We sell end-of-arm tooling from an online catalogue to injection-moulding shops. We need our own pneumatic sprue gripper, the small air clamp on a picking robot that pulls the sprue and its runners out of the mould.

1. Two versions, sold singly, 20,000 a year of each. One is for robots with a single switched air line and must reopen by itself when the air goes off. The other is for robots with two lines and is driven both ways.
2. Holds sprues of 4 to 12 mm, opens at least 20 mm at the jaw tips and carries 0.5 kg.
3. At 6 bar each jaw closes with 82 N on sprues up to 6 mm, and with at least 45 N anywhere in its opening, measured 10 mm back from the tips.
4. Runs on filtered air at 2 to 6 bar, 7 at most, through M5 ports. The drive is rated to 500 mm/s.
5. No more than 175 x 60 x 32 mm without air fittings, and 450 g.
6. Fits our brackets: two M4 holes 28 mm apart in the rear end, and four M4 at 28 x 14 mm on a broad face near the jaws. The two-line version also has four M4 at 30 x 16 mm further back.
7. Takes the customer's 4 mm round magnetic switches, so that the robot can tell a missed sprue.
8. Lasts 4 million cycles among plastic dust and threads.
9. Arrives in one piece with nothing loose, after a 1 m drop in a plain carton. Loose screws and leaks are what come back to us.
10. Seals can be changed with ordinary hand tools.
11. This is a cheap product, and price decides the sale.

The maker is a general metalworking firm with presses, lathes, machining centres and grinders. It buys mouldings, castings, forgings, sections, springs, powder-metal parts, rubber and plating from regular suppliers.

The designer's answer:

## What the grip asks of the air

The hard case is the single-line version, because its return spring works against the grip. I allow 12 N of seal drag, an estimate still to be tested.

The payload weighs 4.9 N. On pivoting jaws a thick sprue leaves the pads leaning open, so friction must also beat that wedge. With a friction coefficient of 0.3, each pad, if plain, would need 4.9 / (2 x (0.3 cos a - sin a)):

- 6 mm sprue, a = 5.8°: 12 N
- 12 mm sprue, a = 11.8°: 28 N

At 2 bar a 12 mm sprue gets only 13 N on the one-line version and 22 N on the two-line version. A hollow therefore runs across each pad, 10 mm back from the tips, and the robot has to bring the sprue there. It is a vee with flanks at 12°: the one toward the tips cancels the wedge, and the need falls to 4.9 / (2 x 0.3) = 8 N. At 0.45 mm it is shallower than the teeth, which spares the pad's strength and most of the missed-sprue signal.

## Choosing the layout

The cylinder lies in line behind the jaws. Its rod pushes a crosshead, and two short links spread the jaws' tails so that the pads close.

| Choice | Taken | Alternative | Why it loses |
|---|---|---|---|
| Jaw motion | pivoting | parallel slides | 82 N acting 24 mm beyond the head puts 2 N·m into each slide, which needs accurate guides in plastic dust. The price of pivoting is the wedge on thick sprues. |
| Drive to the tails | pinned links | pins in slanted slots | A constant ratio over the same travel gives 0.58 x 152 N = 88 N at 6 mm. A tenth lost to friction leaves 79 N, and slots slide more than pins. The links give 93 N, or 84 N after that tenth. |
| Crosshead | two pins, 22 mm apart | one central pin | For the same shut angle the links grow from 12.7 to 25 mm and the head by about 7 mm. |
| Bore | 20 mm | 16 mm | 121 N of thrust less 36 N for spring and drag leaves 52 N a jaw at 6 mm. |

## The links and where they stop

Each jaw pivots 6.75 mm off the axis, with its knee 26.2 mm from the pivot. The rod's length sets the swing at 15°, which opens the tips to 21.4 mm. A swing of 17° would open them to 24.3 mm, but the one-line version's 47 N there would fall to about 42 N with pin friction, short of the 45 N asked. The rod travels 9.1 mm, while the cylinder has 15 mm. The pads are therefore the stop, and 5.9 mm stays in hand for casting scatter and wear.

When shut, the links stand 27° short of dead centre, so they do not lock against the spring. The grip is not self-locking.

At 6 bar the piston gives 314 mm² x 0.6 MPa = 188 N. The grip on each pad, 30 mm from the pivot, before pin friction and without the little that the hollow adds, is:

| Sprue | One line | Two lines |
|---|---|---|
| 6 mm | 93 N | 108 N |
| 12 mm | 68 N | 77 N |
| wide open | 55 N | 62 N |

At 7 bar a shut link carries 220 / 2 / cos 63.3° = 245 N. The jaw's arm is weakest at the pad's heel: 210 N x 20.5 mm on a section 8.2 x 6.5 mm gives about 60 MPa. The unrounded corner there raises it, so fatigue must be worked out before release, once the steel's grade is chosen.

## Cylinder

The body is an extrusion, 37 x 24 mm, with two 4.2 mm switch slots in each broad face. The thinnest wall round the working bore is 1.7 mm, so hoop stress at 7 bar is 0.7 x 10 / 1.7 = 4 MPa.

A magnet ring rides on the piston. A 4 mm sprue, down in the hollows, halts the piston 2.6 mm before its empty-shut position, against 3.2 mm on plain pads, and that is the signal for a missed sprue.

Both ports sit on one narrow face. Their 1.5 mm orifices pass 314 x 500 / 1.77 mm³/s per mm², or 89 m/s, at full speed. Rubber bumpers lie at both ends of the bore.

The spring is 1.1 mm wire, 13 mm outside, with 9 active coils and a rate of 0.98 N/mm. It gives 20 N open and 29 N shut. It works from 28 to 18.9 mm and is solid at 12.1 mm, so even the full stroke cannot crush it.

## Head

Two 2.5 mm plates sit 19 mm apart on an adapter block and finish flush with the body. M5 holes tapped right through the block place both plates from the same two axes, without dowels. Each jaw turns on a 7 mm post seated 1 mm into both plates. A spacer on the centre line ties the plates together.

The two-line version holds its posts with M4 button heads, because a sunk M4 head would still be 5.7 mm wide at the seat's floor and leave the post hardly any rim to stand on. The other version uses sunk M3 screws, which are 3.4 mm wide there.

## Pieces at 20,000 a year of each version

| Piece | Material | Process and what it asks |
|---|---|---|
| Body | aluminium 6063-T6 | extruded, sawn, front pilot turned, bored, honed, drilled, tapped, anodised; slots run full length |
| Caps, piston, magnet holder | aluminium 6061-T6 | turned; the piston's hexagon is milled |
| Rod | stainless steel 303 | turned, flats milled, ground |
| Adapter block | aluminium 6061-T6 | sawn from bar, drilled, tapped |
| Side plates | steel DC01 | stamped, countersunk, post seats milled, tapped, nickel plated |
| Jaws | cast steel | investment cast with teeth, hollow, arm and pad in one; the faces of boss and knee are milled and the two bores reamed |
| Rod head | sintered steel | pressed along its pins, so one outline throughout; cross hole drilled and tapped |
| Links | steel C45 | stamped, hardened |
| Link pins | steel 16MnCr5 | turned, case-hardened except at the neck, ground; the neck is riveted over in its link |
| Posts, spacers | steel 11SMnPb30 | turned, flats milled |
| Wear ring | acetal | turned |
| Return spring | spring steel | coiled |
| Bumpers | nitrile rubber | die-cut |

Bought parts are the O-rings, a PTFE-lined rod bush, the magnet ring, circlip, E-rings, screws, and the breather and its washer for the single-line version's front port. The gripper carries no cables. The robot's air tubes go to the M5 ports.

## Assembly and seal changes

1. Press in the bush and seat the front bumper. Add the spring in the single-line version.
2. Build the rod, holder, rings and piston aside, then push them in from the rear.
3. Fit the cap with its seal and bumper, then the circlip.
4. From the front, fit the rod seal, the block and the rod head.
5. Join head, links and jaws with pins and E-rings.
6. Screw posts and spacer to the lower plate, pass the posts up through the jaws, screw the plate to the block, and close with the upper plate. Fit the breather to the single-line version.

All screws go in with thread locker. To change the rod seal, the plates, jaws, links, rod head and block come off. For the piston seal, the piston then leaves from the rear, once the circlip and cap are out.

## Check against the brief

| Need | Verdict |
|---|---|
| Reopens without air | To be tested: 20 N of spring against an estimated 12 N of drag |
| 20 mm at the tips | 21.4 mm as drawn, but 0.38 mm less rod travel brings it to 20 mm. The tolerances from rear bumper to links must be added up before release. |
| 0.5 kg on 4 to 12 mm sprues, 2 to 6 bar | To be tested: at 2 bar a 12 mm sprue gets 13 N (one line) or 22 N (two lines), or about 12 and 20 N after an estimated tenth for pin friction, against the 8 N needed in the hollows. Plain pads would need 28 N, so off the hollows it slips at 2 bar, and the buyer has to say whether robots can always reach them. This covers the weight alone; 12 N leaves 2 x 0.3 x 12 / 0.5 - 9.8 = 4.6 m/s² for the robot's acceleration, which is to be tested. Faster robots would need more than 2 bar or a larger bore. |
| 82 N up to 6 mm | To be tested: 93 and 108 N, or about 84 and 97 N after an estimated tenth for pin friction |
| 45 N anywhere | To be tested: 55 and 62 N wide open, or about 49 and 56 N on the same estimate |
| 7 bar; 500 mm/s | Wall stress met: 4 MPa against about 170 MPa yield; speed to be tested |
| 175 x 60 x 32 mm | Met: 155 x 54.1 x 28.4 mm, over swinging tips, shut links and button heads |
| 450 g | Met by estimate: 330 g budgeted, nearer 375 g from the pieces' volumes |
| Bracket holes, M5 ports | Met: M4 at 28 mm in the rear, 28 x 14 mm near the jaws and 30 x 16 mm on the two-line body; ports M5 |
| Missed-sprue signal | Slots and magnet provided; switching to be tested |
| 4 million cycles | To be tested |
| Carton drop, nothing loose | To be tested |
| Hand tools | Met: hex keys, cross and flat drivers, spanners, circlip pliers |
| Price | Not costed; must be before release |

These weak spots stay open:

- The link eyes have no bushes, and the linkage is open to dust on both narrow sides. If the life test shows wear, it needs bushes and covers.
- If the air fails, the single-line version opens and drops its load, and the two-line version slackens and may drop it too. The valves are the robot's, so our instructions must demand a fence round its reach that keeps people from under the load. The buyer has yet to confirm this.
- Bracket screws in the side plates may reach only about 1.3 mm past the inner face, or they foul the link pins. We must ask how long the brackets' screws are.

design.py (build123d, millimetres) builds the pieces and their assembly, and ends with product, the parts list, where each made piece names the folder of its shop programs. Its other words: bodies: what moves as one, the first standing still; joins: how the copies of a body hold; joints: a tree, each at 0 in the pose drawn; flexible: thin and springy; stops: copies that meet at the end of a range; loops: pins that close a linkage; springs: their two ends; order: each copy with the way it comes from, and how far; show: about six seconds of the product at work; part_of: the larger machine; yearly: how many are made in a year; spec: the ratings, loads, sizes and flows of such a product; drives: what moves each axis; tools: tool points with their payload. Part 1 of 2:

FILE: design.py
"""Pneumatic toggle sprue grippers: the single-acting 2015S, open, and beside it the double-acting 2015D, shut.

A gripper's own frame has x along the cylinder toward the rear, x = 0 on the body's front face, and z through the plates.
Air in the rear port drives the rod out; two links spread the jaws' tails, and the pads close.
"""
import math
from dataclasses import dataclass

from build123d import *


PITCH = {3: 0.5, 4: 0.7, 5: 0.8}  # ISO metric coarse
DRILL_POINT = 0.18  # of the diameter, at 140 degrees
LEAD_IN = 0.3
RUNNING = 0.04  # comes off rod, posts and pins
RAMP = 0.87  # the length of a seal's 30 degree lead-in, for each millimetre of diameter

# Body: an extrusion with two switch slots and a shallow channel in each broad face
BODY_L, WIDTH, HEIGHT, BODY_EDGE_R = 60, 37, 24, 0.4
SLOT_Y, SLOT_Z, SLOT_D, SLOT_MOUTH, SLOT_LIP_R = 10, 10.2, 4.2, 3.2, 0.3  # C-slot for 4 mm round cylinder switches
CHANNEL_W, CHANNEL_DEPTH = 2.6, 0.3
BORE, STROKE = 20, 15  # the size code 2015; the stroke is that of the cylinder, from bumper to bumper
FRONT_WALL = 11
PILOT_D, PILOT_L, PILOT_PLAY = 14, 2, 0.15  # centres the adapter block
ROD_D, ROD_HOLE = 8, 8.5
ROD_SEAL, ROD_SEAL_SEAT, ROD_SEAL_MOUTH = (8, 1.5), 10.6, 11.1  # the seat lies open in the pilot, and the adapter block closes it
BUSH_X, BUSH_D, BUSH_L, BUSH_PRESS = 1, 10, 6, 0.05  # seat H7 for a wrapped bush ISO 3547
BUSH_BORE = 8.02  # pressed in, it measures 7.99 to 8.055, so the rod keeps 0.03 to 0.1 of play
SPRING_X = BUSH_X + BUSH_L  # the floor of the spring's pocket in the front wall
MOUTH_D, MOUTH_X = 21, 54  # a ramp leads the seals from here into the bore
CIRCLIP_X, CIRCLIP_D, CIRCLIP_T, CIRCLIP_GROOVE_W = 56.5, 22, 1, 1.1  # DIN 472, 21 mm
PORT_X, PORT_M, PORT_THREAD, PORT_MOUTH, ORIFICE_D = (15, 45), 5, 5, 0.1, 1.5  # M5 air ports
PORT_SIDE = {"S": -1, "D": 1}
END_HOLE_Y, END_HOLE_M, BODY_THREAD = 14, 4, 8  # two M4 mounting holes at the rear; the same pair in front
BODY_MOUNT_X, BODY_MOUNT_Y, MOUNT_M, MOUNT_MOUTH = (22, 38), 15, 4, 0.45  # four M4 mounting holes, 2015D only

# Rear cap
CAP_X, CAP_PLAY, CAP_FLOAT = 47, 0.1, 0.2  # the float lets the circlip into its groove
CAP_L = CIRCLIP_X - CAP_X
CAP_SEAL, CAP_GROOVE_D, CAP_GROOVE_W, CAP_GROOVE_AT = (17, 1.5), 17.6, 2, 2
CAP_BOSS_D, CAP_BOSS_L, CAP_BOSS_EDGE = 12, 3.5, 0.6  # 2015S only
CAP_POCKET_D, CAP_POCKET_L, REAR_BUMPER_T = 13, 7, 1.5  # takes the piston's hexagon, with the bumper on its floor
FRONT_BUMPER_BORE, FRONT_BUMPER_T = 13.8, 1

# Piston: holder, wear ring, magnet and the piston proper, clamped on the rod
# The piston is a cap nut: its thread is blind, so no air passes along it. A 10 mm socket tightens it to 2.5 N m.
PISTON_D, PISTON_L, PISTON_LAND, PISTON_THREAD = 19.6, 14, 1.3, 9
PISTON_TAIL_D, PISTON_AF, PISTON_HEX_L = 12, 10, 6
PISTON_SEAL, PISTON_GROOVE_D, PISTON_GROOVE_W = (16, 2), 16.5, 2.7
PISTON_CROWN = 2 * PISTON_LAND + PISTON_GROOVE_W
HOLDER_L, HOLDER_NOSE_D, HOLDER_NOSE_L = 11.5, 18, 3.8
SPIGOT_D, SPIGOT_L, SPIGOT_SEAT_L = 10, 1.5, 1.7  # on the holder; it centres the piston
POCKET_D, POCKET_L = 13.5, 8
WEAR_D, WEAR_BORE, WEAR_L = 19.85, 17, 3
MAGNET_D, MAGNET_BORE, MAGNET_L = 19, 15, 3
RING_PLAY = 0.1
MAGNET_AT = HOLDER_L - MAGNET_L - RING_PLAY
WEAR_AT = MAGNET_AT - WEAR_L - RING_PLAY
ROD_M, ROD_FRONT_STUD, ROD_REAR_STUD, RELIEF_D, RELIEF_L = 5, 8, 13, 3.9, 2  # both studs go in with thread locker
HOLDER_BORE, ROD_PILOT_L, ROD_EDGE = 5.5, 3.5, 0.15  # the rear stud begins with a plain pilot, which centres the holder
ROD_FLATS, ROD_FLATS_L, ROD_RUN_OUT_R = 7, 4, 4
PISTON_OPEN_X = FRONT_WALL + FRONT_BUMPER_T + STROKE
# The spring gives 20 N open and 29 N shut. Its shear stress swings from 510 to 740 MPa, which unpeened wire bears for good.
SPRING_WIRE, SPRING_D, SPRING_COILS, SPRING_FREE = 1.1, 13, 9, 48
SPRING_FITTED = PISTON_OPEN_X + POCKET_L - SPRING_X

# Head: adapter block, side plates and posts
PLATE_L, PLATE_T, NOSE_L, NOSE_W, PLATE_CORNER_R, PLATE_EDGE_R = 60, 2.5, 12, 24.5, 2, 0.4
GAP = HEIGHT - 2 * PLATE_T
BLOCK_L, BLOCK_EDGE_R, BLOCK_HOLE, BLOCK_CBORE_D, BLOCK_CBORE_L, PILOT_SEAT_L = 9.5, 0.4, 4.5, 7.5, 2, 2.1
BLOCK_HEAD_D, BLOCK_HEAD_H = 7, 2.8  # DIN 7984: low heads, so that their counterbores end short of the plate screws' holes
PLATE_SCREW_X, PLATE_SCREW_Y, PLATE_SCREW_M = -5.7, 7.5, 5  # tapped right through the block, so the same two holes place both plates
PLATE_MOUNT_X, PLATE_MOUNT_Y = (-17, -31), 14  # four M4 mounting holes
PLATE_MOUNT_MOUTH = 4.4
PIVOT_X, PIVOT_Y = -54, 6.75
CENTRE_POST_X = {"S": -43, "D": -39.5}  # a plain spacer between the plates, without seats
POST_M = {"S": 3, "D": 4}
POST_D, POST_SEAT_D, POST_SEAT, POST_THREAD = 7, 7.1, 1, 8  # the pivot posts' ends sit in seats in the plates
POST_L = GAP + 2 * POST_SEAT
PIVOT_MOUTH = {"S": 0.5, "D": LEAD_IN}  # clears the 2015S's countersunk heads, which reach through the seats' floors
POST_FLATS, POST_FLATS_L = 6, 5  # a spanner holds a post by these while it is screwed to the first plate; in the jaw they keep grease
SCREW_L, BLOCK_SCREW_L = {3: 8, 4: 8, 5: 10}, 14  # all screws go in with thread locker
CLEARANCE = {3: 3.8, 4: 4.5, 5: 6.2}
FLAT_HEAD = {3: (5.6, 1.65), 4: (8, 2.3), 5: (10, 2.8)}  # across and high: DIN 965 in M3, DIN 7991 in M4 and M5
SINK_PLAY, SUNK = 0.2, 0.05  # a countersink is so much wider than its head, which lies so far under the face
BLOCK_MOUTH = 0.5  # clears the M5 heads, which reach through the plates
WASHER_D, WASHER_T, BREATHER_AF, BREATHER_H, BREATHER_STUD = 8, 0.8, 7, 2.5, 4.4
WASHER_SQUEEZE = 0.09  # as the breather is screwed home

# Jaw, about its pivot and shut: the pad lies toward -x, its teeth face -y
KNEE, SWING = (21, 15.6), 15  # at 17 degrees the 2015S would grip with less than 45 N
HUB_R, HUB_CORNER_R, BOSS_D, BOSS_H, ARM_H, TAIL_END_R = 5.6, 4, 10, GAP - 0.4, 6.5, 3.2
EYE_D, EYE_H = 9, 10
PAD_TIP, PAD_HEEL, PAD_H, PAD_T, PAD_TIP_R, PAD_HEEL_R, CAST_R = -40.5, -9.5, 23, 5, 4.5, 1.5, 0.7
CREST_Y = -PIVOT_Y
TOOTH_PITCH, TOOTH_DEPTH, CROSS_DEPTH = 1.75, 0.75, 0.45
HOLLOW_X, HOLLOW_DEPTH, HOLLOW_LEAN = -30.25, 0.45, 12  # a vee across the pad, centred on a groove; it keeps thick sprues from being squeezed out
RIB_TIP, RIB_HEEL, RIB_H, RIB_Y = -38.5, -10.3, 10, -0.1
NECK_X = -17.5
ARM_EDGE_R, ARM_BLEND_R, RIB_BLEND_R = 0.5, 1, 0.8  # the arm is rounded and blends into boss and knee, the rib into the pad

# Toggle
LINK_L, LINK_D, LINK_WAIST, LINK_T, LINK_PLAY = 12.7, 9.4, 8.7, 1.2, 0.2  # the pitch of half-inch roller chain
HEAD_PIN_Y, HEAD_EYE_D, HEAD_HUB, HEAD_WEB, HEAD_BLEND_R = 11, 7.5, 9, 5, 0.9
PIN_D, PIN_NECK_D, PIN_HEAD_D, PIN_HEAD_H = 4, 3, 4.2, 0.8  # the clipped plate fits the pins as closely as the eyes do, so both plates bear
PIN_GROOVE_D, PIN_GROOVE_W, PIN_TIP, CLIP_D, CLIP_T = 3.2, 0.65, 0.9, 7, 0.6  # DIN 6799, 3.2
LINK_Z = EYE_H / 2 + LINK_PLAY
PIN_GROOVE_Z = -LINK_Z - LINK_T
PIN_END_Z = PIN_GROOVE_Z - PIN_GROOVE_W - PIN_TIP
HEAD_SHUT_X, HEAD_OPEN_X = (PIVOT_X + knee.X + math.sqrt(LINK_L**2 - (PIVOT_Y + knee.Y - HEAD_PIN_Y) ** 2)
                            for knee in (Vector(KNEE), Vector(KNEE).rotate(Axis.Z, -SWING)))
# The pads meet after about 9 of the cylinder's 15 mm, with the links 27 degrees short of dead centre.
# The rest of the stroke is in hand, so the pads press whatever the castings' scatter and the pins' wear.
TRAVEL = HEAD_OPEN_X - HEAD_SHUT_X
PISTON_SHUT_X = PISTON_OPEN_X - TRAVEL
ROD_L = PISTON_SHUT_X + POCKET_L - HEAD_SHUT_X - HEAD_HUB / 2

BUTTON_D, BUTTON_H = 7.6, 2.2
D_SHIFT, D_TURN = (-0.4, 61), -0.7
D_TILT = math.degrees(math.atan(BUTTON_H / (BODY_L - PIVOT_X)))


def toggle(back):
    """A jaw's opening and its link's direction, in degrees, with the piston so far back from shut."""
    dx, dy, tail = HEAD_SHUT_X + back - PIVOT_X, HEAD_PIN_Y - PIVOT_Y, math.hypot(*KNEE)
    span = math.hypot(dx, dy)
    angle = math.atan2(dy, dx) + math.acos((tail**2 + span**2 - LINK_L**2) / (2 * tail * span))
    link = math.atan2(tail * math.sin(angle) - dy, tail * math.cos(angle) - dx)
    return math.degrees(math.atan2(KNEE[1], KNEE[0]) - angle), math.degrees(link)


def tap_drill(m):
    return round(m - PITCH[m], 1)


def drill_depth(m, thread):
    return thread + 1.6 * PITCH[m]


def half_section(points):
    """The sketch of a round piece about z, from (diameter, z) points."""
    with BuildSketch(Plane.XZ) as sketch:
        with BuildLine():
            Polyline([(d / 2, z) for d, z in points], close=True)
        make_face()
    return sketch.sketch


def tapped_hole(m, thread, mouth=LEAD_IN):
    """The room of a blind tapped hole that runs from z = 0 downward."""
    core, depth = tap_drill(m), drill_depth(m, thread)
    with BuildPart() as hole:
        revolve(half_section([(0, 0), (m + 2 * mouth, 0), (m, -mouth), (m, -thread), (core, -thread), (core, -depth), (0, -depth - DRILL_POINT * core)]), Axis.Z)
    return hole.part


def through_hole(d, length, mouth=LEAD_IN):
    """The room of a through hole about z, with a lead-in at each end."""
    top = [(0, length / 2), (d + 2 * mouth, length / 2), (d, length / 2 - mouth)]
    with BuildPart() as hole:
        revolve(half_section(top + [(size, -z) for size, z in top[::-1]]), Axis.Z)
    return hole.part


def pocket(d, depth):
    """The room of a flat-bottomed seat with a lead-in, from z = 0 downward."""
    with BuildPart() as hole:
        revolve(half_section([(0, 0), (d + 2 * LEAD_IN, 0), (d, -LEAD_IN), (d, -depth), (0, -depth)]), Axis.Z)
    return hole.part


def head_rim(m):
    """The height of a countersunk head's rim, above its 90 degree cone."""
    across, high = FLAT_HEAD[m]
    return high - (across - m) / 2


def countersink(m):
    """The room for a countersunk head, from z = 0 downward: a shallow counterbore for its rim, then the cone."""
    across, rim = FLAT_HEAD[m][0], head_rim(m) + SUNK
    with BuildPart() as hole:
        revolve(half_section([(0, 0), (across + SINK_PLAY, 0), (across + SINK_PLAY, -rim), (across, -rim), (0, -rim - across / 2)]), Axis.Z)
    return hole.part


def hexagon(across_flats, z):
    with BuildSketch(Plane.XY.offset(z)) as sketch:
        RegularPolygon(across_flats / 2, 6, major_radius=False)
    return sketch.sketch


def ring(outer, bore, length):
    with BuildPart() as piece:
        with BuildSketch():
            Circle(outer / 2)
            Circle(bore / 2, mode=Mode.SUBTRACT)
        extrude(amount=length)
    return piece.part


# ---------------------------------------------------------------- cylinder


def body_section():
    with BuildSketch() as section:
        RectangleRounded(WIDTH, HEIGHT, BODY_EDGE_R)
        with GridLocations(2 * SLOT_Y, 2 * SLOT_Z, 2, 2):
            Circle(SLOT_D / 2, mode=Mode.SUBTRACT)
        with GridLocations(2 * SLOT_Y, HEIGHT, 2, 2):
            Rectangle(SLOT_MOUTH, HEIGHT - 2 * SLOT_Z, mode=Mode.SUBTRACT)
        fillet([v for v in section.vertices().group_by(lambda v: round(abs(v.Y), 3))[-1] if abs(v.X) < SLOT_Y + SLOT_MOUTH], SLOT_LIP_R)
        with PolarLocations((HEIGHT - CHANNEL_DEPTH) / 2, 2, 90):
            Trapezoid(CHANNEL_W, CHANNEL_DEPTH, 45, rotation=90, mode=Mode.SUBTRACT)
    return section.sketch


def body(kind):
    groove_end = CIRCLIP_X + CIRCLIP_GROOVE_W
    bore = half_section([
        (0, -PILOT_L), (ROD_SEAL_MOUTH, -PILOT_L), (ROD_SEAL_SEAT, RAMP * (ROD_SEAL_MOUTH - ROD_SEAL_SEAT) - PILOT_L), (ROD_SEAL_SEAT, 0),
        (ROD_HOLE, 0), (ROD_HOLE, BUSH_X), (BUSH_D, BUSH_X), (BUSH_D, SPRING_X - LEAD_IN), (BUSH_D + 2 * LEAD_IN, SPRING_X),
        (POCKET_D, SPRING_X), (POCKET_D, FRONT_WALL - LEAD_IN), (POCKET_D + 2 * LEAD_IN, FRONT_WALL),
        (BORE, FRONT_WALL), (BORE, MOUTH_X - RAMP * (MOUTH_D - BORE)), (MOUTH_D, MOUTH_X),
        (MOUTH_D, CIRCLIP_X), (CIRCLIP_D, CIRCLIP_X), (CIRCLIP_D, groove_end), (MOUTH_D, groove_end),
        (MOUTH_D, BODY_L - LEAD_IN), (MOUTH_D + 2 * LEAD_IN, BODY_L), (0, BODY_L)])
    side = PORT_SIDE[kind]
    with BuildPart() as piece:
        extrude(Plane.YZ * body_section(), BODY_L)
        with BuildSketch(Plane.YZ):
            Circle((PILOT_D - PILOT_PLAY) / 2)
        extrude(amount=-PILOT_L)
        chamfer(piece.edges().sort_by(Axis.X)[0], LEAD_IN)
        revolve(Rot(0, 90, 0) * bore, Axis.X, mode=Mode.SUBTRACT)
        with Locations(*[Plane((x, y, 0), z_dir=(out, 0, 0)) for x, out in ((0, -1), (BODY_L, 1)) for y in (-END_HOLE_Y, END_HOLE_Y)]):
            add(tapped_hole(END_HOLE_M, BODY_THREAD), mode=Mode.SUBTRACT)
        with Locations(*[Plane((x, side * WIDTH / 2, 0), z_dir=(0, side, 0)) for x in PORT_X]):
            add(tapped_hole(PORT_M, PORT_THREAD, PORT_MOUTH), mode=Mode.SUBTRACT)
            Hole(ORIFICE_D / 2, WIDTH / 2)
        if kind == "D":
            with Locations(*[Plane((x, y, up * HEIGHT / 2), z_dir=(0, 0, up)) for x in BODY_MOUNT_X for y in (-BODY_MOUNT_Y, BODY_MOUNT_Y) for up in (1, -1)]):
                add(tapped_hole(MOUNT_M, BODY_THREAD, MOUNT_MOUTH), mode=Mode.SUBTRACT)
                Hole(tap_drill(MOUNT_M) / 2, HEIGHT / 2)
    return piece.part


def make_body_s():
    return body("S")


def make_body_d():
    return body("D")


def cap_outline():
    """From the inner face to the circlip. The cone stops on the bore's ramp as the cap is pushed in."""
    spigot, flange = BORE - CAP_PLAY, MOUTH_D - CAP_PLAY
    seat = MOUTH_X - CAP_X + CAP_FLOAT
    return [(spigot - 2 * LEAD_IN, 0), (spigot, LEAD_IN), (spigot, seat - RAMP * (MOUTH_D - spigot)), (flange, seat - RAMP * CAP_PLAY), (flange, CAP_L)]


def cap(kind):
    with BuildPart() as piece:
        revolve(half_section([(0, 0), *cap_outline(), (0, CAP_L)]), Axis.Z)
        with Locations((0, 0, CAP_GROOVE_AT)):
            add(ring(MOUTH_D, CAP_GROOVE_D, CAP_GROOVE_W), mode=Mode.SUBTRACT)
        with Locations(Plane.YX):
            add(pocket(CAP_POCKET_D, CAP_POCKET_L), mode=Mode.SUBTRACT)
        if kind == "S":
            with BuildSketch(Plane.XY.offset(CAP_L)):
                Circle(CAP_BOSS_D / 2)
            extrude(amount=CAP_BOSS_L)
            chamfer(piece.edges().sort_by(Axis.Z)[-1], CAP_BOSS_EDGE)
    return piece.part


def make_cap_s():
    return cap("S")


def make_cap_d():
    return cap("D")


def piston_outline():
    """From the tail, round which the air comes in, to the face that clamps the magnet. The tail's cone chamfers the hexagon."""
    end = PISTON_AF - 2 * LEAD_IN
    return [(end, PISTON_L), (PISTON_TAIL_D, PISTON_L - (PISTON_TAIL_D - end) / 2), (PISTON_TAIL_D, PISTON_CROWN),
            (PISTON_D - 2 * LEAD_IN, PISTON_CROWN), (PISTON_D, PISTON_CROWN - LEAD_IN), (PISTON_D, LEAD_IN), (PISTON_D - 2 * LEAD_IN, 0)]


def make_piston():
    with BuildPart() as piece:
        Cylinder(PISTON_D / 2, PISTON_L - PISTON_HEX_L, align=(Align.CENTER, Align.CENTER, Align.MIN))
        extrude(hexagon(PISTON_AF, PISTON_L), -PISTON_HEX_L)
        revolve(half_section([(0, PISTON_L), *piston_outline(), (0, 0)]), Axis.Z, mode=Mode.INTERSECT)
        with Locations(Plane.YX):
            add(pocket(SPIGOT_D, SPIGOT_SEAT_L), mode=Mode.SUBTRACT)
        with Locations(Plane.YX.offset(-SPIGOT_SEAT_L)):
            add(tapped_hole(ROD_M, PISTON_THREAD), mode=Mode.SUBTRACT)
        with Locations((0, 0, PISTON_LAND)):
            add(ring(BORE, PISTON_GROOVE_D, PISTON_GROOVE_W), mode=Mode.SUBTRACT)
    return piece.part


def holder_seats():
    """From the spigot over the seats of magnet and wear ring to the collar."""
    spigot, magnet, wear, end = SPIGOT_D - RUNNING, MAGNET_BORE - RING_PLAY, WEAR_BORE - RING_PLAY, HOLDER_L + SPIGOT_L
    return [(spigot - 2 * LEAD_IN, end), (spigot, end - LEAD_IN), (spigot, HOLDER_L),
            (magnet - 2 * LEAD_IN, HOLDER_L), (magnet, HOLDER_L - LEAD_IN), (magnet, MAGNET_AT), (wear - 2 * LEAD_IN, MAGNET_AT),
            (wear, MAGNET_AT - LEAD_IN), (wear, WEAR_AT), (PISTON_D, WEAR_AT)]


def holder_nose():
    return [(HOLDER_NOSE_D - 2 * LEAD_IN, 0), (HOLDER_NOSE_D, LEAD_IN), (HOLDER_NOSE_D, HOLDER_NOSE_L),
            (PISTON_D - 2 * LEAD_IN, HOLDER_NOSE_L), (PISTON_D, HOLDER_NOSE_L + LEAD_IN)]


def make_magnet_holder():
    with BuildPart() as piece:
        revolve(half_section([(0, HOLDER_L + SPIGOT_L), *holder_seats(), *holder_nose()[::-1], (0, 0)]), Axis.Z)
        with Locations(Plane.YX):
            add(pocket(POCKET_D, POCKET_L), mode=Mode.SUBTRACT)
        with Locations(Plane.YX.offset(-POCKET_L)):
            CounterSinkHole(HOLDER_BORE / 2, HOLDER_BORE / 2 + LEAD_IN, counter_sink_angle=90)
    return piece.part


def make_wear_ring():
    return ring(WEAR_D, WEAR_BORE, WEAR_L)


def rod_stud(length):
    """A thread and its relief, as (diameter, distance from the rod's tip)."""
    return [(ROD_M - 1.2, 0), (ROD_M, 0.6), (ROD_M, length - RELIEF_L), (RELIEF_D, length - RELIEF_L), (RELIEF_D, length)]


def rod_front():
    """From the tip to the cone that leads the bush and the seal on."""
    shaft = ROD_D - RUNNING
    return [(d, s - ROD_FRONT_STUD) for d, s in rod_stud(ROD_FRONT_STUD)] + [(shaft - 2 * LEAD_IN, 0), (shaft, 0.8)]


def rod_rear():
    """From the tip over the pilot to the shoulder on which the holder sits."""
    shaft, pilot, pilot_end = ROD_D - RUNNING, HOLDER_BORE - RUNNING, ROD_L + ROD_PILOT_L
    return [(d, ROD_L + ROD_REAR_STUD - s) for d, s in rod_stud(ROD_REAR_STUD - ROD_PILOT_L)] + [
        (ROD_M, pilot_end), (pilot, pilot_end - LEAD_IN), (pilot, ROD_L), (shaft - 2 * ROD_EDGE, ROD_L), (shaft, ROD_L - ROD_EDGE)]


def make_rod():
    with BuildPart() as piece:
        revolve(half_section([(0, -ROD_FRONT_STUD), *rod_front(), *rod_rear()[::-1], (0, ROD_L + ROD_REAR_STUD)]), Axis.Z)
        with BuildSketch(Plane.XZ):  # spanner flats; they run out at under 30 degrees, and the seal passes them before it is squeezed
            with GridLocations(ROD_FLATS + 2 * ROD_RUN_OUT_R, 0, 2, 1):
                SlotCenterToCenter(2 * ROD_FLATS_L, 2 * ROD_RUN_OUT_R, rotation=90)
        extrude(amount=ROD_D, both=True, mode=Mode.SUBTRACT)
    return piece.part


def make_front_bumper():
    return ring(BORE - RING_PLAY, FRONT_BUMPER_BORE, FRONT_BUMPER_T)


def make_rear_bumper():
    with BuildPart() as piece:
        with BuildSketch():
            Circle((CAP_POCKET_D - RING_PLAY) / 2)
        extrude(amount=REAR_BUMPER_T)
    return piece.part


def make_return_spring():
    return ring(SPRING_D, SPRING_D - 2 * SPRING_WIRE, SPRING_FITTED)


# ---------------------------------------------------------------- head

PLATE_SCREWS = [(PLATE_SCREW_X, y) for y in (PLATE_SCREW_Y, -PLATE_SCREW_Y)]
PLATE_MOUNTS = [(x, y) for x in PLATE_MOUNT_X for y in (PLATE_MOUNT_Y, -PLATE_MOUNT_Y)]
PIVOTS = [(PIVOT_X, PIVOT_Y), (PIVOT_X, -PIVOT_Y)]
POSTS = {kind: [*PIVOTS, (x, 0)] for kind, x in CENTRE_POST_X.items()}
SUNK_POSTS = {"S": POSTS["S"], "D": POSTS["D"][2:]}


def make_adapter_block():
    with BuildPart() as piece:
        with BuildSketch(Plane.YZ):
            RectangleRounded(WIDTH, GAP, BLOCK_EDGE_R)
        extrude(amount=-BLOCK_L)
        with Locations(Plane.YZ):
            add(pocket(PILOT_D, PILOT_SEAT_L), mode=Mode.SUBTRACT)
            Hole(ROD_HOLE / 2)
        with Locations(*[Plane((-BLOCK_L, y, 0), z_dir=(-1, 0, 0)) for y in (-END_HOLE_Y, END_HOLE_Y)]):
            CounterBoreHole(BLOCK_HOLE / 2, BLOCK_CBORE_D / 2, BLOCK_CBORE_L)
        with Locations(*PLATE_SCREWS):
            add(through_hole(PLATE_SCREW_M, GAP, BLOCK_MOUTH), mode=Mode.SUBTRACT)
    return piece.part


def plate_corners():
    half = [(0, WIDTH / 2), (NOSE_L - PLATE_L, WIDTH / 2), (-PLATE_L, NOSE_W / 2)]
    return half + [(x, -y) for x, y in half[::-1]]


def side_plate(kind):
    """The inner face is z = 0."""
    with BuildPart() as piece:
        with BuildSketch() as outline:
            Polygon(*plate_corners(), align=None)
            fillet(outline.vertices(), PLATE_CORNER_R)
        extrude(amount=PLATE_T)
        fillet(piece.edges().group_by(Axis.Z)[-1], PLATE_EDGE_R)
        with Locations(*POSTS[kind]):
            Hole(CLEARANCE[POST_M[kind]] / 2)
        with Locations(*PLATE_SCREWS):
            Hole(CLEARANCE[PLATE_SCREW_M] / 2)
        with Locations(*[Plane((x, y, 0), z_dir=(0, 0, -1)) for x, y in PIVOTS]):
            add(pocket(POST_SEAT_D, POST_SEAT), mode=Mode.SUBTRACT)
        with Locations((0, 0, PLATE_T)):
            for m, places in ((POST_M[kind], SUNK_POSTS[kind]), (PLATE_SCREW_M, PLATE_SCREWS)):
                with Locations(*places):
                    add(countersink(m), mode=Mode.SUBTRACT)
            with Locations(*PLATE_MOUNTS):
                CounterSinkHole(MOUNT_M / 2, PLATE_MOUNT_MOUTH / 2, counter_sink_angle=90)
    return piece.part


def make_side_plate_s():
    return side_plate("S")


def make_side_plate_d():
    return side_plate("D")


def post(kind, d, length, mouth=LEAD_IN):
    m = POST_M[kind]
    with BuildPart() as piece:
        Cylinder(d / 2, length)
        chamfer(piece.edges().filter_by(GeomType.CIRCLE), LEAD_IN)
        Hole(tap_drill(m) / 2)
        with Locations(*[Plane((0, 0, up * length / 2), z_dir=(0, 0, up)) for up in (1, -1)]):
            CounterSinkHole(m / 2, m / 2 + mouth, POST_THREAD, 90)
        with GridLocations(POST_FLATS + d, 0, 2, 1):
            Box(d, d, POST_FLATS_L, mode=Mode.SUBTRACT)
    return piece.part


def make_post_s():
    return post("S", POST_D - RUNNING, POST_L, PIVOT_MOUTH["S"])


def make_post_d():
    return post("D", POST_D - RUNNING, POST_L, PIVOT_MOUTH["D"])


def make_spacer_s():
    return post("S", POST_D, GAP)


def make_spacer_d():
    return post("D", POST_D, GAP)


def vee_grooves(count, depth):
    """A row of vees along x, centred on the origin, that reach depth into +y."""
    with BuildSketch() as row:
        with GridLocations(TOOTH_PITCH, 0, count, 1):
            Polygon((-depth - 0.05, -0.05), (depth + 0.05, -0.05), (0, depth), align=None)
    return row.sketch


def hollow_section():
    """The vee in which the sprue lies, centred on the origin; it reaches into +y."""
    reach = HOLLOW_DEPTH / math.tan(math.radians(HOLLOW_LEAN))
    with BuildSketch() as vee:
        Polygon((-1.1 * reach, -0.1 * HOLLOW_DEPTH), (1.1 * reach, -0.1 * HOLLOW_DEPTH), (0, HOLLOW_DEPTH), align=None)
    return vee.sketch


def arm_outline():
    """The neck from the pad to the hub, and the tail that tapers from there to the knee."""
    lean = math.degrees(math.asin((HUB_R - TAIL_END_R) / math.hypot(*KNEE)))
    along = Vector(KNEE).normalized()
    outer, inner = along.rotate(Axis.Z, 90 - lean), along.rotate(Axis.Z, lean - 90)
    with BuildSketch() as arm:
        with BuildLine():
            Polyline(inner * HUB_R, Vector(KNEE) + inner * TAIL_END_R, Vector(KNEE) + outer * TAIL_END_R, outer * HUB_R,
                     (NECK_X, RIB_Y), (NECK_X, -HUB_R), (0, -HUB_R))
            RadiusArc((0, -HUB_R), inner * HUB_R, -HUB_R)
        make_face()
        fillet(arm.vertices().sort_by_distance(outer * HUB_R)[0], HUB_CORNER_R)
    return arm.sketch


def jaw_arm(stock):
    """The arm with its pivot boss and the knee's eye."""
    with BuildPart() as arm:
        Box(PLATE_L, PLATE_L, ARM_H)
        Cylinder(BOSS_D / 2, BOSS_H + 2 * stock)
        fillet(arm.edges(Select.NEW), ARM_BLEND_R)
        extrude(arm_outline(), BOSS_H, both=True, mode=Mode.INTERSECT)
        flanks = arm.faces().filter_by_position(Axis.Z, -1, 1).sort_by(Axis.X)[1:]
        fillet([edge for flank in flanks for edge in flank.edges() if abs(edge.center().Z) > 1], ARM_EDGE_R)
        with Locations(KNEE):
            Cylinder(EYE_D / 2, EYE_H + 2 * stock)
        fillet(arm.edges(Select.NEW), ARM_BLEND_R)
    return arm.part


def jaw_casting(stock=0.0):
    """The jaw without its holes, with so much stock on the faces of boss and knee."""
    pad_l, middle = PAD_HEEL - PAD_TIP, (PAD_TIP + PAD_HEEL) / 2
    with BuildPart() as rib:
        with Locations((RIB_HEEL, RIB_Y, 0)):
            Box(RIB_HEEL - RIB_TIP, PAD_T, RIB_H, align=(Align.MAX, Align.MAX, Align.CENTER))
        fillet(rib.edges().filter_by(Axis.Y).group_by(Axis.X)[0], PAD_HEEL_R)
        fillet(rib.edges().group_by(Axis.Y)[-1], CAST_R)
    with BuildPart() as piece:
        with Locations((middle, CREST_Y + PAD_T / 2, 0)):
            Box(pad_l, PAD_T, PAD_H)
        fillet(piece.edges().filter_by(Axis.Y).group_by(Axis.X)[0], PAD_TIP_R)
        fillet(piece.edges().filter_by(Axis.Y).group_by(Axis.X)[-1], PAD_HEEL_R)
        fillet(piece.edges().group_by(Axis.Y)[-1], CAST_R)
        add(rib.part)
        fillet(piece.edges(Select.NEW).sort_by(Axis.X)[:-1], RIB_BLEND_R)
        face = Pos(middle, CREST_Y, 0)
        extrude(face * vee_grooves(round(pad_l / TOOTH_PITCH) - 1, TOOTH_DEPTH), PAD_H, both=True, mode=Mode.SUBTRACT)
        extrude(face * Rot(0, 90, 0) * vee_grooves(round(PAD_H / TOOTH_PITCH) - 1, CROSS_DEPTH), pad_l, both=True, mode=Mode.SUBTRACT)
        extrude(Pos(HOLLOW_X, CREST_Y, 0) * hollow_section(), PAD_H, both=True, mode=Mode.SUBTRACT)
        add(jaw_arm(stock))
    return piece.part


def make_jaw():
    with BuildPart() as piece:
        add(jaw_casting())
        add(through_hole(POST_D, BOSS_H), mode=Mode.SUBTRACT)
        with Locations(KNEE):
            add(through_hole(PIN_D, EYE_H), mode=Mode.SUBTRACT)
    return piece.part


def head_outline():
    """A square hub for the rod, and a web to each round eye."""
    with BuildSketch() as outline:
        Rectangle(HEAD_HUB, HEAD_HUB + 2 * HEAD_BLEND_R)
        Rectangle(HEAD_WEB, 2 * HEAD_PIN_Y)
        with GridLocations(0, 2 * HEAD_PIN_Y, 1, 2):
            Circle(HEAD_EYE_D / 2)
        fillet([v for v in outline.vertices() if abs(v.Y) < HEAD_PIN_Y - HEAD_BLEND_R], HEAD_BLEND_R)
    return outline.sketch


def make_rod_head():
    with BuildPart() as piece:
        extrude(head_outline(), EYE_H / 2, both=True)
        with Locations((0, HEAD_PIN_Y), (0, -HEAD_PIN_Y)):
            add(through_hole(PIN_D, EYE_H), mode=Mode.SUBTRACT)
        with Locations(Plane.YZ.offset(HEAD_HUB / 2)):
            CounterSinkHole(ROD_M / 2, ROD_M / 2 + LEAD_IN, counter_sink_angle=90)
    return piece.part


def link_outline():
    """The waisted outline of a roller-chain plate, from the origin along +x."""
    eye, waist, half = LINK_D / 2, LINK_WAIST / 2, LINK_L / 2
    hollow = (half**2 + waist**2 - eye**2) / (2 * (eye - waist))
    x, y = half * eye / (eye + hollow), (waist + hollow) * eye / (eye + hollow)
    with BuildSketch() as outline:
        with BuildLine():
            ThreePointArc((x, y), (-eye, 0), (x, -y))
            ThreePointArc((x, -y), (half, -waist), (LINK_L - x, -y))
            ThreePointArc((LINK_L - x, -y), (LINK_L + eye, 0), (LINK_L - x, y))
            ThreePointArc((LINK_L - x, y), (half, waist), (x, y))
        make_face()
    return outline.sketch


def link(hole):
    with BuildPart() as piece:
        extrude(link_outline(), LINK_T)
        with Locations((0, 0), (LINK_L, 0)):
            Hole(hole / 2)
    return piece.part


def make_riveted_link():
    return link(PIN_NECK_D)


def make_clipped_link():
    return link(PIN_D)


def pin_shank(d=PIN_D - RUNNING):
    """From the tip over the clip's groove to the shoulder on which the riveted link sits."""
    below = PIN_GROOVE_Z - PIN_GROOVE_W
    return [(0, PIN_END_Z), (PIN_D - RUNNING - 2 * LEAD_IN, PIN_END_Z), (d, PIN_END_Z + LEAD_IN), (d, below), (PIN_GROOVE_D, below),
            (PIN_GROOVE_D, PIN_GROOVE_Z), (d, PIN_GROOVE_Z), (d, LINK_Z), (PIN_NECK_D, LINK_Z)]


def make_link_pin():
    top = LINK_Z + LINK_T
    with BuildPart() as piece:
        revolve(half_section([*pin_shank(), (PIN_NECK_D, top), (PIN_HEAD_D, top), (PIN_HEAD_D, top + PIN_HEAD_H), (0, top + PIN_HEAD_H)]), Axis.Z)
        fillet(piece.edges().sort_by(Axis.Z)[-1], LEAD_IN)
    return piece.part


# ---------------------------------------------------------------- bought parts, to catalogue sizes


def shank(m, length):
    return [(0, -length), (0.78 * m, -length), (m, 0.11 * m - length)]


def countersunk_screw(m, key=None):
    """With a hexagon socket for that key, or else a cross recess."""
    across, high = FLAT_HEAD[m]
    with BuildPart() as piece:
        revolve(half_section([*shank(m, SCREW_L[m]), (m, -high), (across, -head_rim(m)), (across, 0), (0, 0)]), Axis.Z)
        if key:
            extrude(hexagon(key, 0), -0.45 * m, mode=Mode.SUBTRACT)
        else:
            with BuildSketch(Plane.XZ, Plane.YZ):
                Polygon((-1.7, 0), (-0.5, -1.8), (0.5, -1.8), (1.7, 0), align=None)
            extrude(amount=0.4, both=True, mode=Mode.SUBTRACT)
            Cone(0.3, 1, 1.8, align=(Align.CENTER, Align.CENTER, Align.MAX), mode=Mode.SUBTRACT)
    return piece.part


def make_plate_screw():
    return countersunk_screw(PLATE_SCREW_M, 3)


def make_centre_screw():
    return countersunk_screw(POST_M["D"], 2.5)


def make_cross_screw():
    return countersunk_screw(POST_M["S"])


def make_button_screw():
    m = POST_M["D"]
    with BuildPart() as piece:
        with BuildSketch(Plane.XZ):
            with BuildLine():
                Polyline((1.6, BUTTON_H), (0, BUTTON_H), *[(d / 2, z) for d, z in shank(m, SCREW_L[m])], (m / 2, 0), (BUTTON_D / 2, 0), (BUTTON_D / 2, 0.35))
                RadiusArc((1.6, BUTTON_H), (BUTTON_D / 2, 0.35), 4.4)
            make_face()
        revolve(axis=Axis.Z)
        extrude(hexagon(2.5, BUTTON_H), -1.6, mode=Mode.SUBTRACT)
    return piece.part


def make_block_screw():
    with BuildPart() as piece:
        revolve(half_section([*shank(END_HOLE_M, BLOCK_SCREW_L), (END_HOLE_M, 0), (BLOCK_HEAD_D, 0), (BLOCK_HEAD_D, BLOCK_HEAD_H), (0, BLOCK_HEAD_H)]), Axis.Z)
        chamfer(piece.edges().sort_by(Axis.Z)[-1], LEAD_IN)
        extrude(hexagon(2.5, BLOCK_HEAD_H), -2.3, mode=Mode.SUBTRACT)
    return piece.part


def make_e_ring():
    """Open toward +x."""
    with BuildPart() as piece:
        with BuildSketch():
            Circle(CLIP_D / 2)
            Circle(PIN_GROOVE_D / 2, mode=Mode.SUBTRACT)
            Polygon((0, -1.35), (1.4, -1.35), (3.6, -2.1), (3.6, 2.1), (1.4, 1.35), (0, 1.35), align=None, mode=Mode.SUBTRACT)
            with PolarLocations(PIN_GROOVE_D / 2, 2, 120, 240):
                SlotOverall(1.9, 1.3, rotation=90, mode=Mode.SUBTRACT)
        extrude(amount=CLIP_T)
    return piece.part


def make_circlip():
    with BuildPart() as piece:
        with BuildSketch():
            Circle(CIRCLIP_D / 2)
            with Locations((-0.5, 0)):
                Circle(9.1, mode=Mode.SUBTRACT)
            with Locations((-CIRCLIP_D / 2, 0)):
                Rectangle(8, 6.4, mode=Mode.SUBTRACT)
            with PolarLocations(8.8, 2, 157, 92):
                Circle(2)
                Circle(1, mode=Mode.SUBTRACT)
        extrude(amount=CIRCLIP_T)
    return piece.part


def o_ring(bore, cord):
    with BuildPart() as piece:
        Torus((bore + cord) / 2, cord / 2)
    return piece.part


def make_rod_seal():
    return o_ring(*ROD_SEAL)


def make_piston_seal():
    return o_ring(*PISTON_SEAL)


def make_cap_seal():
    return o_ring(*CAP_SEAL)


def make_rod_bush():
    with BuildPart() as piece:
        add(ring(BUSH_D + BUSH_PRESS, BUSH_BORE, BUSH_L))
        chamfer(piece.edges().filter_by(GeomType.CIRCLE), LEAD_IN)
    return piece.part


def make_magnet_ring():
    return ring(MAGNET_D, MAGNET_BORE, MAGNET_L)


def make_breather():
    with BuildPart() as piece:
        extrude(hexagon(BREATHER_AF, 0), BREATHER_H)
        revolve(half_section([(0, 0), (BREATHER_AF + 2, 0), (BREATHER_AF + 2, BREATHER_H - 0.7), (BREATHER_AF - 0.2, BREATHER_H), (0, BREATHER_H)]), Axis.Z, mode=Mode.INTERSECT)
        revolve(half_section([*shank(PORT_M, BREATHER_STUD), (PORT_M, 0), (0, 0)]), Axis.Z)
        with Locations((0, 0, -BREATHER_STUD)):
            Hole(1, BREATHER_STUD + BREATHER_H - 0.6)
        with BuildSketch(Plane.XZ):  # the vent in the lower flat
            with Locations((0, 1.1)):
                Circle(ORIFICE_D / 2)
        extrude(amount=BREATHER_AF, mode=Mode.SUBTRACT)
    return piece.part


def make_breather_washer():
    return ring(WASHER_D, PORT_M + 0.1, WASHER_T)


# ---------------------------------------------------------------- places

SIDES = [Location(), Rot(180, 0, 0)]  # the second jaw, link and plate are the first ones turned about the cylinder's axis
REARWARD, FORWARD = Rot(0, 90, 0), Rot(0, -90, 0)


@dataclass
class Gripper:
    kind: str
    number: int
    place: Location
    back: float  # how far the piston stands back from shut

    def on_axis(self, x):
        return self.place * Pos(x, 0, 0) * REARWARD

    def on_piston(self, x):
        return self.on_axis(PISTON_SHUT_X + self.back + x)

    def on_plates(self, points, sunk=0):
        return [self.place * side * Pos(x, y, HEIGHT / 2 - sunk) for side in SIDES for x, y in points]

    def head(self):
        return self.place * Pos(HEAD_SHUT_X + self.back, 0, 0)

    def jaws(self):
        return [self.place * side * Pos(PIVOT_X, PIVOT_Y) * Rot(0, 0, -toggle(self.back)[0]) for side in SIDES]

    def links(self):
        return [self.head() * side * Pos(0, HEAD_PIN_Y) * Rot(0, 0, toggle(self.back)[1]) for side in SIDES]

    def pins(self):
        return [at * end for at in self.links() for end in (Rot(0, 0, 180), Pos(LINK_L, 0))]

    def own(self, piece):
        """The copy of a piece that only this version has."""
        return f"{piece} {self.kind}-1"

    def one(self, piece):
        return f"{piece}-{self.number}"

    def several(self, piece, count):
        return copies(piece, count, (self.number - 1) * count)


def copies(piece, count, after=0):
    return [f"{piece}-{after + k + 1}" for k in range(count)]


def point(place, x=0, y=0, z=0):
    return list((place * Pos(x, y, z)).position)


def way(place, x, y, z):
    return list((place * Pos(x, y, z)).position - place.position)

SINGLE = Gripper("S", 1, Pos(0, 0, HEIGHT / 2), TRAVEL)
DOUBLE = Gripper("D", 2, Pos(*D_SHIFT) * Rot(0, 0, D_TURN) * Pos(BODY_L, 0, 0) * Rot(0, D_TILT, 0) * Pos(-BODY_L, 0, HEIGHT / 2), 0)
BOTH = [SINGLE, DOUBLE]
FRONT_PORT = SINGLE.place * Pos(PORT_X[0], -WIDTH / 2, 0) * Rot(90, 0, 0)

if __name__ == "__main__":
    jaw, pin, e_ring, rod, head = make_jaw(), make_link_pin(), make_e_ring(), make_rod(), make_rod_head()
    block, plate_s, plate_d, plate_screw = make_adapter_block(), make_side_plate_s(), make_side_plate_d(), make_plate_screw()
    assembly = Compound(children=[
        SINGLE.place * make_body_s(),  # Body S-1
        DOUBLE.place * make_body_d(),  # Body D-1
        *[g.on_axis(-PILOT_L / 2) * make_rod_seal() for g in BOTH],  # Rod seal
        *[g.on_axis(BUSH_X) * make_rod_bush() for g in BOTH],  # Rod bush
        *[g.on_axis(FRONT_WALL) * make_front_bumper() for g in BOTH],  # Front bumper
        SINGLE.on_axis(SPRING_X) * make_return_spring(),  # Return spring-1
        *[g.on_piston(POCKET_L - ROD_L) * rod for g in BOTH],  # Rod
        *[g.on_piston(0) * make_magnet_holder() for g in BOTH],  # Magnet holder
        *[g.on_piston(WEAR_AT) * make_wear_ring() for g in BOTH],  # Wear ring
        *[g.on_piston(MAGNET_AT) * make_magnet_ring() for g in BOTH],  # Magnet ring
        *[g.on_piston(HOLDER_L) * make_piston() for g in BOTH],  # Piston
        *[g.on_piston(HOLDER_L + PISTON_LAND + PISTON_GROOVE_W / 2) * make_piston_seal() for g in BOTH],  # Piston seal
        SINGLE.on_axis(CAP_X) * make_cap_s(),  # Cap S-1
        DOUBLE.on_axis(CAP_X) * make_cap_d(),  # Cap D-1
        *[g.on_axis(CAP_X + CAP_GROOVE_AT + CAP_GROOVE_W / 2) * make_cap_seal() for g in BOTH],  # Cap seal
        *[g.on_axis(CAP_X + CAP_POCKET_L - REAR_BUMPER_T) * make_rear_bumper() for g in BOTH],  # Rear bumper
        *[g.on_axis(CIRCLIP_X) * make_circlip() for g in BOTH],  # Circlip
        FRONT_PORT * Pos(0, 0, -WASHER_SQUEEZE / 2) * make_breather_washer(),  # Breather washer-1
        FRONT_PORT * Pos(0, 0, WASHER_T - WASHER_SQUEEZE) * make_breather(),  # Breather-1
        *[g.place * block for g in BOTH],  # Adapter block
        *[g.place * side * Pos(BLOCK_CBORE_L - BLOCK_L, END_HOLE_Y) * FORWARD * make_block_screw() for g in BOTH for side in SIDES],  # Block screw
        *[g.head() * head for g in BOTH],  # Rod head
        *[at * jaw for g in BOTH for at in g.jaws()],  # Jaw
        *[at * Pos(0, 0, LINK_Z) * make_riveted_link() for g in BOTH for at in g.links()],  # Riveted link
        *[at * Pos(0, 0, PIN_GROOVE_Z) * make_clipped_link() for g in BOTH for at in g.links()],  # Clipped link
        *[at * pin for g in BOTH for at in g.pins()],  # Link pin
        *[at * Pos(0, 0, PIN_GROOVE_Z - CLIP_T) * e_ring for g in BOTH for at in g.pins()],  # E-ring
        *[SINGLE.place * side * Pos(0, 0, GAP / 2) * plate_s for side in SIDES],  # Side plate S
        *[DOUBLE.place * side * Pos(0, 0, GAP / 2) * plate_d for side in SIDES],  # Side plate D
        *[SINGLE.place * Pos(*at) * make_post_s() for at in PIVOTS],  # Post S
        *[DOUBLE.place * Pos(*at) * make_post_d() for at in PIVOTS],  # Post D
        SINGLE.place * Pos(CENTRE_POST_X["S"], 0) * make_spacer_s(),  # Spacer S-1
        DOUBLE.place * Pos(CENTRE_POST_X["D"], 0) * make_spacer_d(),  # Spacer D-1
        *[at * plate_screw for g in BOTH for at in g.on_plates(PLATE_SCREWS, SUNK)],  # Plate screw
        *[at * Rot(0, 0, -20) * make_cross_screw() for at in SINGLE.on_plates(POSTS["S"], SUNK)],  # Cross screw
        *[at * make_button_screw() for at in DOUBLE.on_plates(PIVOTS)],  # Button screw
        *[at * make_centre_screw() for at in DOUBLE.on_plates(SUNK_POSTS["D"], SUNK)],  # Centre screw
    ])


# ---------------------------------------------------------------- product

BAR, PEAK_BAR = 6, 7
PISTON_AREA = math.pi * BORE**2 / 4
SPRING_RATE = 81500 * SPRING_WIRE**4 / (8 * (SPRING_D - SPRING_WIRE) ** 3 * SPRING_COILS)
SPRING_SHUT_N = {"S": SPRING_RATE * (SPRING_FREE - SPRING_FITTED + TRAVEL), "D": 0}
# The toggle's force rises as it shuts. Newtons on each pad at 6 bar, after the spring and 12 N of seal drag, before the pins' friction:
#   sprue, mm    0     4     6     8    12    wide open
#   2015S      142   105    93    84    68    55
#   2015D      169   122   108    97    77    62
# At 2 bar the 2015S still grips a 6 mm sprue with 16 N and a 12 mm sprue with 13 N; in the pads' hollows 8 N carries the payload.
GRIP_N, GRIP_AT = 82, 30  # the rated closing force of each jaw on sprues up to 6 mm, and how far from the pivot it acts
LEAST_GRIP_N = 45  # of each jaw, anywhere in its swing
SATIN_NICKEL, DARK_STEEL = "#bab3a6 nickel", "#6f6c68 steel"
HANDS = ("far", "near")
POST_SCREWS = {"S": [copies("Cross screw", 3), copies("Cross screw", 3, 3)],
               "D": [[*copies("Button screw", 2), "Centre screw-1"], [*copies("Button screw", 2, 2), "Centre screw-2"]]}


def thrust(g, bar):
    return round(PISTON_AREA * bar / 10 - SPRING_SHUT_N[g.kind])


def flow(g, x, radius):
    """Air from the port at x to its room in the bore."""
    side = PORT_SIDE[g.kind]
    return {"of": "air", "bar": BAR, "in": point(g.place, x, side * (WIDTH / 2 - PORT_THREAD / 2)), "out": point(g.place, x, side * radius), "bore": 1}


def link_copies(g, k):
    """The riveted plate, clipped plate, two pins and two E-rings of a gripper's link k."""
    pair = slice(2 * k, 2 * k + 2)
    return g.several("Riveted link", 2)[k], g.several("Clipped link", 2)[k], g.several("Link pin", 4)[pair], g.several("E-ring", 4)[pair]


def bodies(g):
    found = {f"{g.kind} piston": [g.one(p) for p in ("Rod", "Magnet holder", "Wear ring", "Magnet ring", "Piston", "Piston seal", "Rod head")]}
    for k, hand in enumerate(HANDS):
        riveted, clipped, pins, rings = link_copies(g, k)
        found[f"{g.kind} {hand} jaw"] = [g.several("Jaw", 2)[k]]
        found[f"{g.kind} {hand} link"] = [riveted, clipped, *pins, *rings]
    return found


def joins(g):
    found = [[g.one("Rod bush"), g.own("Body"), "press"], [g.one("Front bumper"), g.own("Body"), "glue"], [g.one("Rear bumper"), g.own("Cap"), "glue"]]
    for k in range(2):
        riveted, _, pins, _ = link_copies(g, k)
        found += [[p, riveted, "stake"] for p in pins]
    return found


def joints(g):
    (swing, lean), (_, lean_shut), (swing_open, lean_open) = toggle(g.back), toggle(0), toggle(TRAVEL)
    found = [{"name": f"{g.kind} piston", "type": "slide", "on": "frame", "moves": f"{g.kind} piston", "at": point(g.on_piston(HOLDER_L)),
              "axis": way(g.place, -1, 0, 0), "range": [g.back - TRAVEL, g.back]}]
    for hand, pivot, head_pin in zip(HANDS, g.jaws(), g.links()):
        found += [{"name": f"{g.kind} {hand} jaw", "type": "hinge", "on": "frame", "moves": f"{g.kind} {hand} jaw", "at": point(pivot),
                   "axis": way(pivot, 0, 0, 1), "range": [round(swing - swing_open, 2), round(swing, 2)]},
                  {"name": f"{g.kind} {hand} link", "type": "hinge", "on": f"{g.kind} piston", "moves": f"{g.kind} {hand} link", "at": point(head_pin),
                   "axis": way(head_pin, 0, 0, 1), "range": [round(lean_shut - lean, 2), round(lean_open - lean, 2)]}]
    return found


def knees(g):
    return [{"between": [f"{g.kind} {hand} link", f"{g.kind} {hand} jaw"], "at": point(at, *KNEE), "axis": way(at, 0, 0, 1)} for hand, at in zip(HANDS, g.jaws())]


def stops(g):
    return [{"joint": f"{g.kind} piston", "at": g.back, "between": g.several("Jaw", 2)},
            {"joint": f"{g.kind} piston", "at": g.back - TRAVEL, "between": [g.one("Piston"), g.one("Rear bumper")]}]


def order(g):
    def put(what, side, travel, place=g.place):
        return {"put": [what] if isinstance(what, str) else what, "from": way(place, *side), "travel": travel}

    rear, front, above, below = (1, 0, 0), (-1, 0, 0), (0, 0, 1), (0, 0, -1)
    steps = [
        put(g.own("Body"), above, 40),
        *[put(g.one(p), rear, 65) for p in ("Rod bush", "Front bumper")],
        *([put("Return spring-1", rear, 60)] if g is SINGLE else []),
        {"group": f"{g.kind} piston unit", "steps": [
            {"put": [g.one("Rod")]}, *[put(g.one(p), rear, 30) for p in ("Magnet holder", "Wear ring", "Magnet ring", "Piston", "Piston seal")]]},
        put(f"@{g.kind} piston unit", rear, 100),
        {"group": f"{g.kind} cap unit", "steps": [{"put": [g.own("Cap")]}, put(g.one("Cap seal"), front, 10), put(g.one("Rear bumper"), front, 15)]},
        put(f"@{g.kind} cap unit", rear, 20),
        put(g.one("Circlip"), rear, 10),
        *[put(g.one(p), front, 45) for p in ("Rod seal", "Adapter block")],
        put(g.several("Block screw", 2), front, 20),
        put(g.one("Rod head"), front, 15)]
    for k, (hand, at) in enumerate(zip(HANDS, g.links())):
        riveted, clipped, pins, rings = link_copies(g, k)
        steps += [
            {"group": f"{g.kind} {hand} pin link", "steps": [{"put": [riveted]}, put(pins, below, 10, at)]},
            put(f"@{g.kind} {hand} pin link", above, 25, at),
            put(g.several("Jaw", 2)[k], below, 30, at),
            put(clipped, below, 10, at),
            put(rings[0], (1, 0, 0), 6, at),
            put(rings[1], (-1, 0, 0), 6, at)]
    plates, screws = copies(f"Side plate {g.kind}", 2), g.several("Plate screw", 4)
    steps += [
        {"group": f"{g.kind} lower plate unit", "steps": [
            {"put": [plates[1]]}, put([*copies(f"Post {g.kind}", 2), g.own("Spacer")], above, 10), put(POST_SCREWS[g.kind][1], below, 15)]},
        put(f"@{g.kind} lower plate unit", below, 30), put(screws[2:], below, 15),
        put(plates[0], above, 15), put(screws[:2], above, 15), put(POST_SCREWS[g.kind][0], above, 15)]
    if g is SINGLE:
        steps += [put(p, (0, -1, 0), 10) for p in ("Breather washer-1", "Breather-1")]
    return steps


def made(folder, material, finish, **more):
    return {"folder": folder, "material": material, "finish": finish, **more}


def thread(male, m, start, end):
    return {"male": male, "d": m, "pitch": PITCH[m], "from": list(start), "to": list(end)}


def sunk_screw(name, m):
    return {"bought": f"{name} M{m}x{SCREW_L[m]}", "material": "stainless steel 304", "finish": "stainless steel",
            "threads": [thread(True, m, (0, 0, -FLAT_HEAD[m][1]), (0, 0, -SCREW_L[m]))]}


# Supply: filtered air at 2 to 6 bar (7 at most), from the host robot's 3/2 valve (2015S, rear port) or 5/2 valve (2015D, both ports).
# The grippers are sold without tubes, valves or switches, so they have no cables; the stop circuit is the host robot's.
product = {
    "name": "Pneumatic toggle sprue grippers 2015S and 2015D",
    "yearly": 20000,  # of each version; they are sold singly
    "part_of": "sprue picker robot of an injection-moulding machine",
    "pieces": {
        "Body S": made("body_s", "aluminium 6063-T6", "anodised aluminium"),
        "Body D": made("body_d", "aluminium 6063-T6", "anodised aluminium"),
        "Cap S": made("cap_s", "aluminium 6061-T6", "aluminium"),
        "Cap D": made("cap_d", "aluminium 6061-T6", "aluminium"),
        "Piston": made("piston", "aluminium 6061-T6", "aluminium", threads=[thread(False, ROD_M, (0, 0, SPIGOT_SEAT_L), (0, 0, SPIGOT_SEAT_L + PISTON_THREAD))]),
        "Magnet holder": made("magnet_holder", "aluminium 6061-T6", "aluminium"),
        "Wear ring": made("wear_ring", "acetal (POM)", "white plastic"),
        "Rod": made("rod", "stainless steel 303", "stainless steel", threads=[
            thread(True, ROD_M, (0, 0, -RELIEF_L), (0, 0, -ROD_FRONT_STUD)), thread(True, ROD_M, (0, 0, ROD_L + ROD_PILOT_L + RELIEF_L), (0, 0, ROD_L + ROD_REAR_STUD))]),
